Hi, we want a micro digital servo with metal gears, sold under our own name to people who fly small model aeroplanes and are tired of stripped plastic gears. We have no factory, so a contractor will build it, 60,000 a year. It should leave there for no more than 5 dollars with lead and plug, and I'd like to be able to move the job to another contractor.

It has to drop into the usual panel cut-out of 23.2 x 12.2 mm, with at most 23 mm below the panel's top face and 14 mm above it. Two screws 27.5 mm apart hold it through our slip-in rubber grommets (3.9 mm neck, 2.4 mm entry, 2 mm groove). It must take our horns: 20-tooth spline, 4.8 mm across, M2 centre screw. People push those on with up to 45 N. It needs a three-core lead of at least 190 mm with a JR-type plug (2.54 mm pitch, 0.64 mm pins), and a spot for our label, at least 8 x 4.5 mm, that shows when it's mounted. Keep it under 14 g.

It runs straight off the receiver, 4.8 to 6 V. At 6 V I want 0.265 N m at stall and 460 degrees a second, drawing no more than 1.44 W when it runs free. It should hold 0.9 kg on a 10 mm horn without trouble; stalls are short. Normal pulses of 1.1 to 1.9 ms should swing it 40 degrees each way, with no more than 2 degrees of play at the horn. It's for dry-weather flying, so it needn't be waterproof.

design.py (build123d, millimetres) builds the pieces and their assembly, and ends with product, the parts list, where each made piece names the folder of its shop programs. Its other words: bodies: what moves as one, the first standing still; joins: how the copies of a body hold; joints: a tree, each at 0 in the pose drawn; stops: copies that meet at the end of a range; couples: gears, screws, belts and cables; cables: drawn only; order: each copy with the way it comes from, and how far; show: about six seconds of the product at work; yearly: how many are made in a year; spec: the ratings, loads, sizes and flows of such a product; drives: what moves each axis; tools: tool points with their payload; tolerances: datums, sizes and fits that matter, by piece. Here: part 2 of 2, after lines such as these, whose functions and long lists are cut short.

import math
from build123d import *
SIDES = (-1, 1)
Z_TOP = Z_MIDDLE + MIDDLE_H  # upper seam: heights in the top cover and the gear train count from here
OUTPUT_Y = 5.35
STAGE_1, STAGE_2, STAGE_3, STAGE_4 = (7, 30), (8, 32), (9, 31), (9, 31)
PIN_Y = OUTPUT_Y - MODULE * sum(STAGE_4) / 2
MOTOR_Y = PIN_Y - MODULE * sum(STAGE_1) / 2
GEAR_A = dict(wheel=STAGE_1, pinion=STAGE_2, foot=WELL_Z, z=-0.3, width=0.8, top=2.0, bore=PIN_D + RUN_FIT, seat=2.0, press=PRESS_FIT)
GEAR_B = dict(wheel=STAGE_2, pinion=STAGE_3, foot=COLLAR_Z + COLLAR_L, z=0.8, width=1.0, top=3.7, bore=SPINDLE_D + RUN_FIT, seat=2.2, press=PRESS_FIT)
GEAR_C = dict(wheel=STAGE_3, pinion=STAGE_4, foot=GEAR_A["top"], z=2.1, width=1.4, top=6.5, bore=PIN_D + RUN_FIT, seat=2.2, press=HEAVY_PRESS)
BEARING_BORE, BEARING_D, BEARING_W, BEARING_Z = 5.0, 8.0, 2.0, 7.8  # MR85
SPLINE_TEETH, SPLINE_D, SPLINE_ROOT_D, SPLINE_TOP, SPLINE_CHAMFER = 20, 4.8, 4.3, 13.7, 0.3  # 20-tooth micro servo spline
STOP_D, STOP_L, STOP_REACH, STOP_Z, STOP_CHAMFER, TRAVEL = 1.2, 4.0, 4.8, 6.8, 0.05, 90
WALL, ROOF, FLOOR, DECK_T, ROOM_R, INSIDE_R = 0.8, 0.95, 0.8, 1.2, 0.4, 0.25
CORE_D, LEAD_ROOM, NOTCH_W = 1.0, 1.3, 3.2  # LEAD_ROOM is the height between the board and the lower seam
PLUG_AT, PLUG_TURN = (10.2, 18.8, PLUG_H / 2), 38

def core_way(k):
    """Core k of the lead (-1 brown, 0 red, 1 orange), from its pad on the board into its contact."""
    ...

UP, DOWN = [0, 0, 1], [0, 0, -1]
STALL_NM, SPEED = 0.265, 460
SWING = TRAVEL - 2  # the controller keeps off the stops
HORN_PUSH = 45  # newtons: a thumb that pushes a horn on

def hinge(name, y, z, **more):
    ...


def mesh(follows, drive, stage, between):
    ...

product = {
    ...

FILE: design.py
    "joins": [
        *[[f"Wheel {g}-1", f"Pinion {g}-1", "press"] for g in "ABC"],
        ["Motor pinion-1", "Motor rotor-1", "press"],
        ["Stop pin-1", "Output gear-1", "press"],
        ["Spindle-1", "Output gear-1", "press"],
        ["Potentiometer rotor-1", "Spindle-1", "press"],
        ["Bearing outer ring-1", "Top cover-1", "press"],  # the journal slides in the inner ring, so closing the case loads nothing
        ["Gear pin-1", "Middle case-1", "press"],
        ["Motor-1", "Middle case-1", "glue"],
        ["Potentiometer-1", "Middle case-1", "snap"],
        ["Board-1", "Motor end bell-1", "solder"],  # tin-silver-copper wire, SAC305, as for every joint on the board
        ["Board-1", "Potentiometer-1", "solder"],
        ["Label-1", "Top cover-1", "glue"],
        *[[f"Plug contact-{n}", "Plug housing-1", "snap"] for n in (1, 2, 3)],
    ],
    "joints": [
        hinge("output", OUTPUT_Y, BEARING_Z + BEARING_W / 2, range=[-TRAVEL, TRAVEL]),  # from stop to stop; pulses of 1.1 to 1.9 ms ask for 40 each way
        hinge("gear c", PIN_Y, GEAR_C["z"]),
        hinge("gear b", OUTPUT_Y, GEAR_B["z"]),  # it runs on the output's spindle, but its angle counts from the case
        hinge("gear a", PIN_Y, GEAR_A["z"]),
        hinge("rotor", MOTOR_Y, -DECK_T),
    ],
    "stops": [{"joint": "output", "at": side * TRAVEL, "between": ["Stop pin-1", "Top cover-1"]} for side in SIDES],
    "couples": [
        mesh("gear c", "output", STAGE_4, ["Pinion C-1", "Output gear-1"]),
        mesh("gear b", "gear c", STAGE_3, ["Pinion B-1", "Wheel C-1"]),
        mesh("gear a", "gear b", STAGE_2, ["Pinion A-1", "Wheel B-1"]),
        mesh("rotor", "gear a", STAGE_1, ["Motor pinion-1", "Wheel A-1"]),
    ],
    "drives": [{"joint": "output", "by": ["Motor-1", "Motor rotor-1"], "rated": round(STALL_NM / 3, 3), "peak": STALL_NM, "speed": SPEED, "brake": False}],
    "tools": [{"on": "Output gear-1", "at": [0, OUTPUT_Y, Z_TOP + SPLINE_TOP], "payload_kg": 0.9}],  # it acts on a loose 10 mm horn, not on the axis
    # Supply: 4.8 to 6 V from the receiver on the red core, back on the brown; 0.24 A running, 0.98 A at stall on 6 V; 28 AWG cores and 3 A contacts.
    # Motor: on that rail through the H-bridge Q1 to Q4, 3.6 A; its two tabs are soldered into the board.
    # 5 V rail: from the low-drop regulator U2, 10 mA, for the controller U1, the low-side gates and the potentiometer; Q5 and Q6 shift U1's level to the high-side gates.
    # Potentiometer: its three legs are soldered into the board, the wiper to U1's analogue input.
    # Command: the orange core, through R1 to U1's comparator, which takes pulses of 3 to 5 V. There is no brake and no stop button: the host cuts the supply.
    "cables": [{"d": CORE_D, "finish": finish, "through": core_way(k)} for k, finish in ((-1, "#8a4a40 plastic"), (0, "#d0282a plastic"), (1, "#f58a30 plastic"))],
    "order": [
        {"put": ["Middle case-1"]},
        {"put": ["Gear pin-1"], "from": UP, "travel": 6},
        {"group": "motor", "steps": [{"put": ["Motor-1", "Motor end bell-1", "Motor rotor-1"]}, {"put": ["Motor pinion-1"], "from": UP, "travel": 4}]},
        {"put": ["@motor"], "from": DOWN, "travel": 18},
        {"put": ["Spindle-1"], "from": UP, "travel": 6},
        # Both axles, the collar and all teeth get gear grease
        *[step for g in "ABC" for step in (
            {"group": f"gear {g}", "steps": [{"put": [f"Pinion {g}-1"]}, {"put": [f"Wheel {g}-1"], "from": DOWN, "travel": 4}]},
            {"put": [f"@gear {g}"], "from": UP, "travel": 14})],
        {"group": "output", "steps": [{"put": ["Output gear-1"]}, {"put": ["Stop pin-1"], "from": [0, 1, 0], "travel": 6}]},
        # The teeth mesh before the press begins. An anvil reaches up through the open case, bears the spindle's end and holds its flat in line with the stop pin
        {"put": ["@output"], "from": UP, "travel": 10},
        {"group": "cover", "steps": [{"put": ["Top cover-1"]}, {"put": ["Bearing inner ring-1", "Bearing outer ring-1"], "from": DOWN, "travel": 12}]},  # pressed by its outer ring
        {"put": ["@cover"], "from": UP, "travel": 16},
        {"put": ["Potentiometer-1", "Potentiometer rotor-1"], "from": DOWN, "travel": 18},  # set to its centre, with the output at mid travel
        {"put": ["Board-1"], "from": DOWN, "travel": 6},  # programmed, and with the lead soldered on; held on its four ledges while it is soldered
        {"put": ["Bottom cover-1"], "from": DOWN, "travel": 8},
        {"put": [f"Case screw-{n}" for n in (1, 2, 3, 4)], "from": DOWN, "travel": 24},
        {"put": ["Label-1"], "from": UP, "travel": 6},
        {"group": "plug", "steps": [{"put": ["Plug housing-1"]},
                                    {"put": [f"Plug contact-{n}" for n in (1, 2, 3)], "from": list(Vector(0, 1, 0).rotate(Axis.Z, PLUG_TURN)), "travel": 14}]},
        {"put": ["@plug"], "from": UP, "travel": 6},  # the plug is on the lead before that is soldered
    ],
    "show": [{"move": {"output": 40}, "seconds": 0.8}, {"move": {"output": -40}, "seconds": 1.2}, {"move": {"output": SWING}, "seconds": 1.4},
             {"move": {"output": -SWING}, "seconds": 1.8}, {"move": {"output": 0}, "seconds": 1.0}],
    "spec": {"grams": 13.8, "volts": 6, "watts": 1.44, "mates": [["Output gear-1", "M2"]],
             "loads": [{"joint": "output", "newton_metres": STALL_NM}, {"on": "Output gear-1", "newtons": HORN_PUSH, "way": DOWN, "at": [0, OUTPUT_Y, Z_TOP + SPLINE_TOP]}]},
}
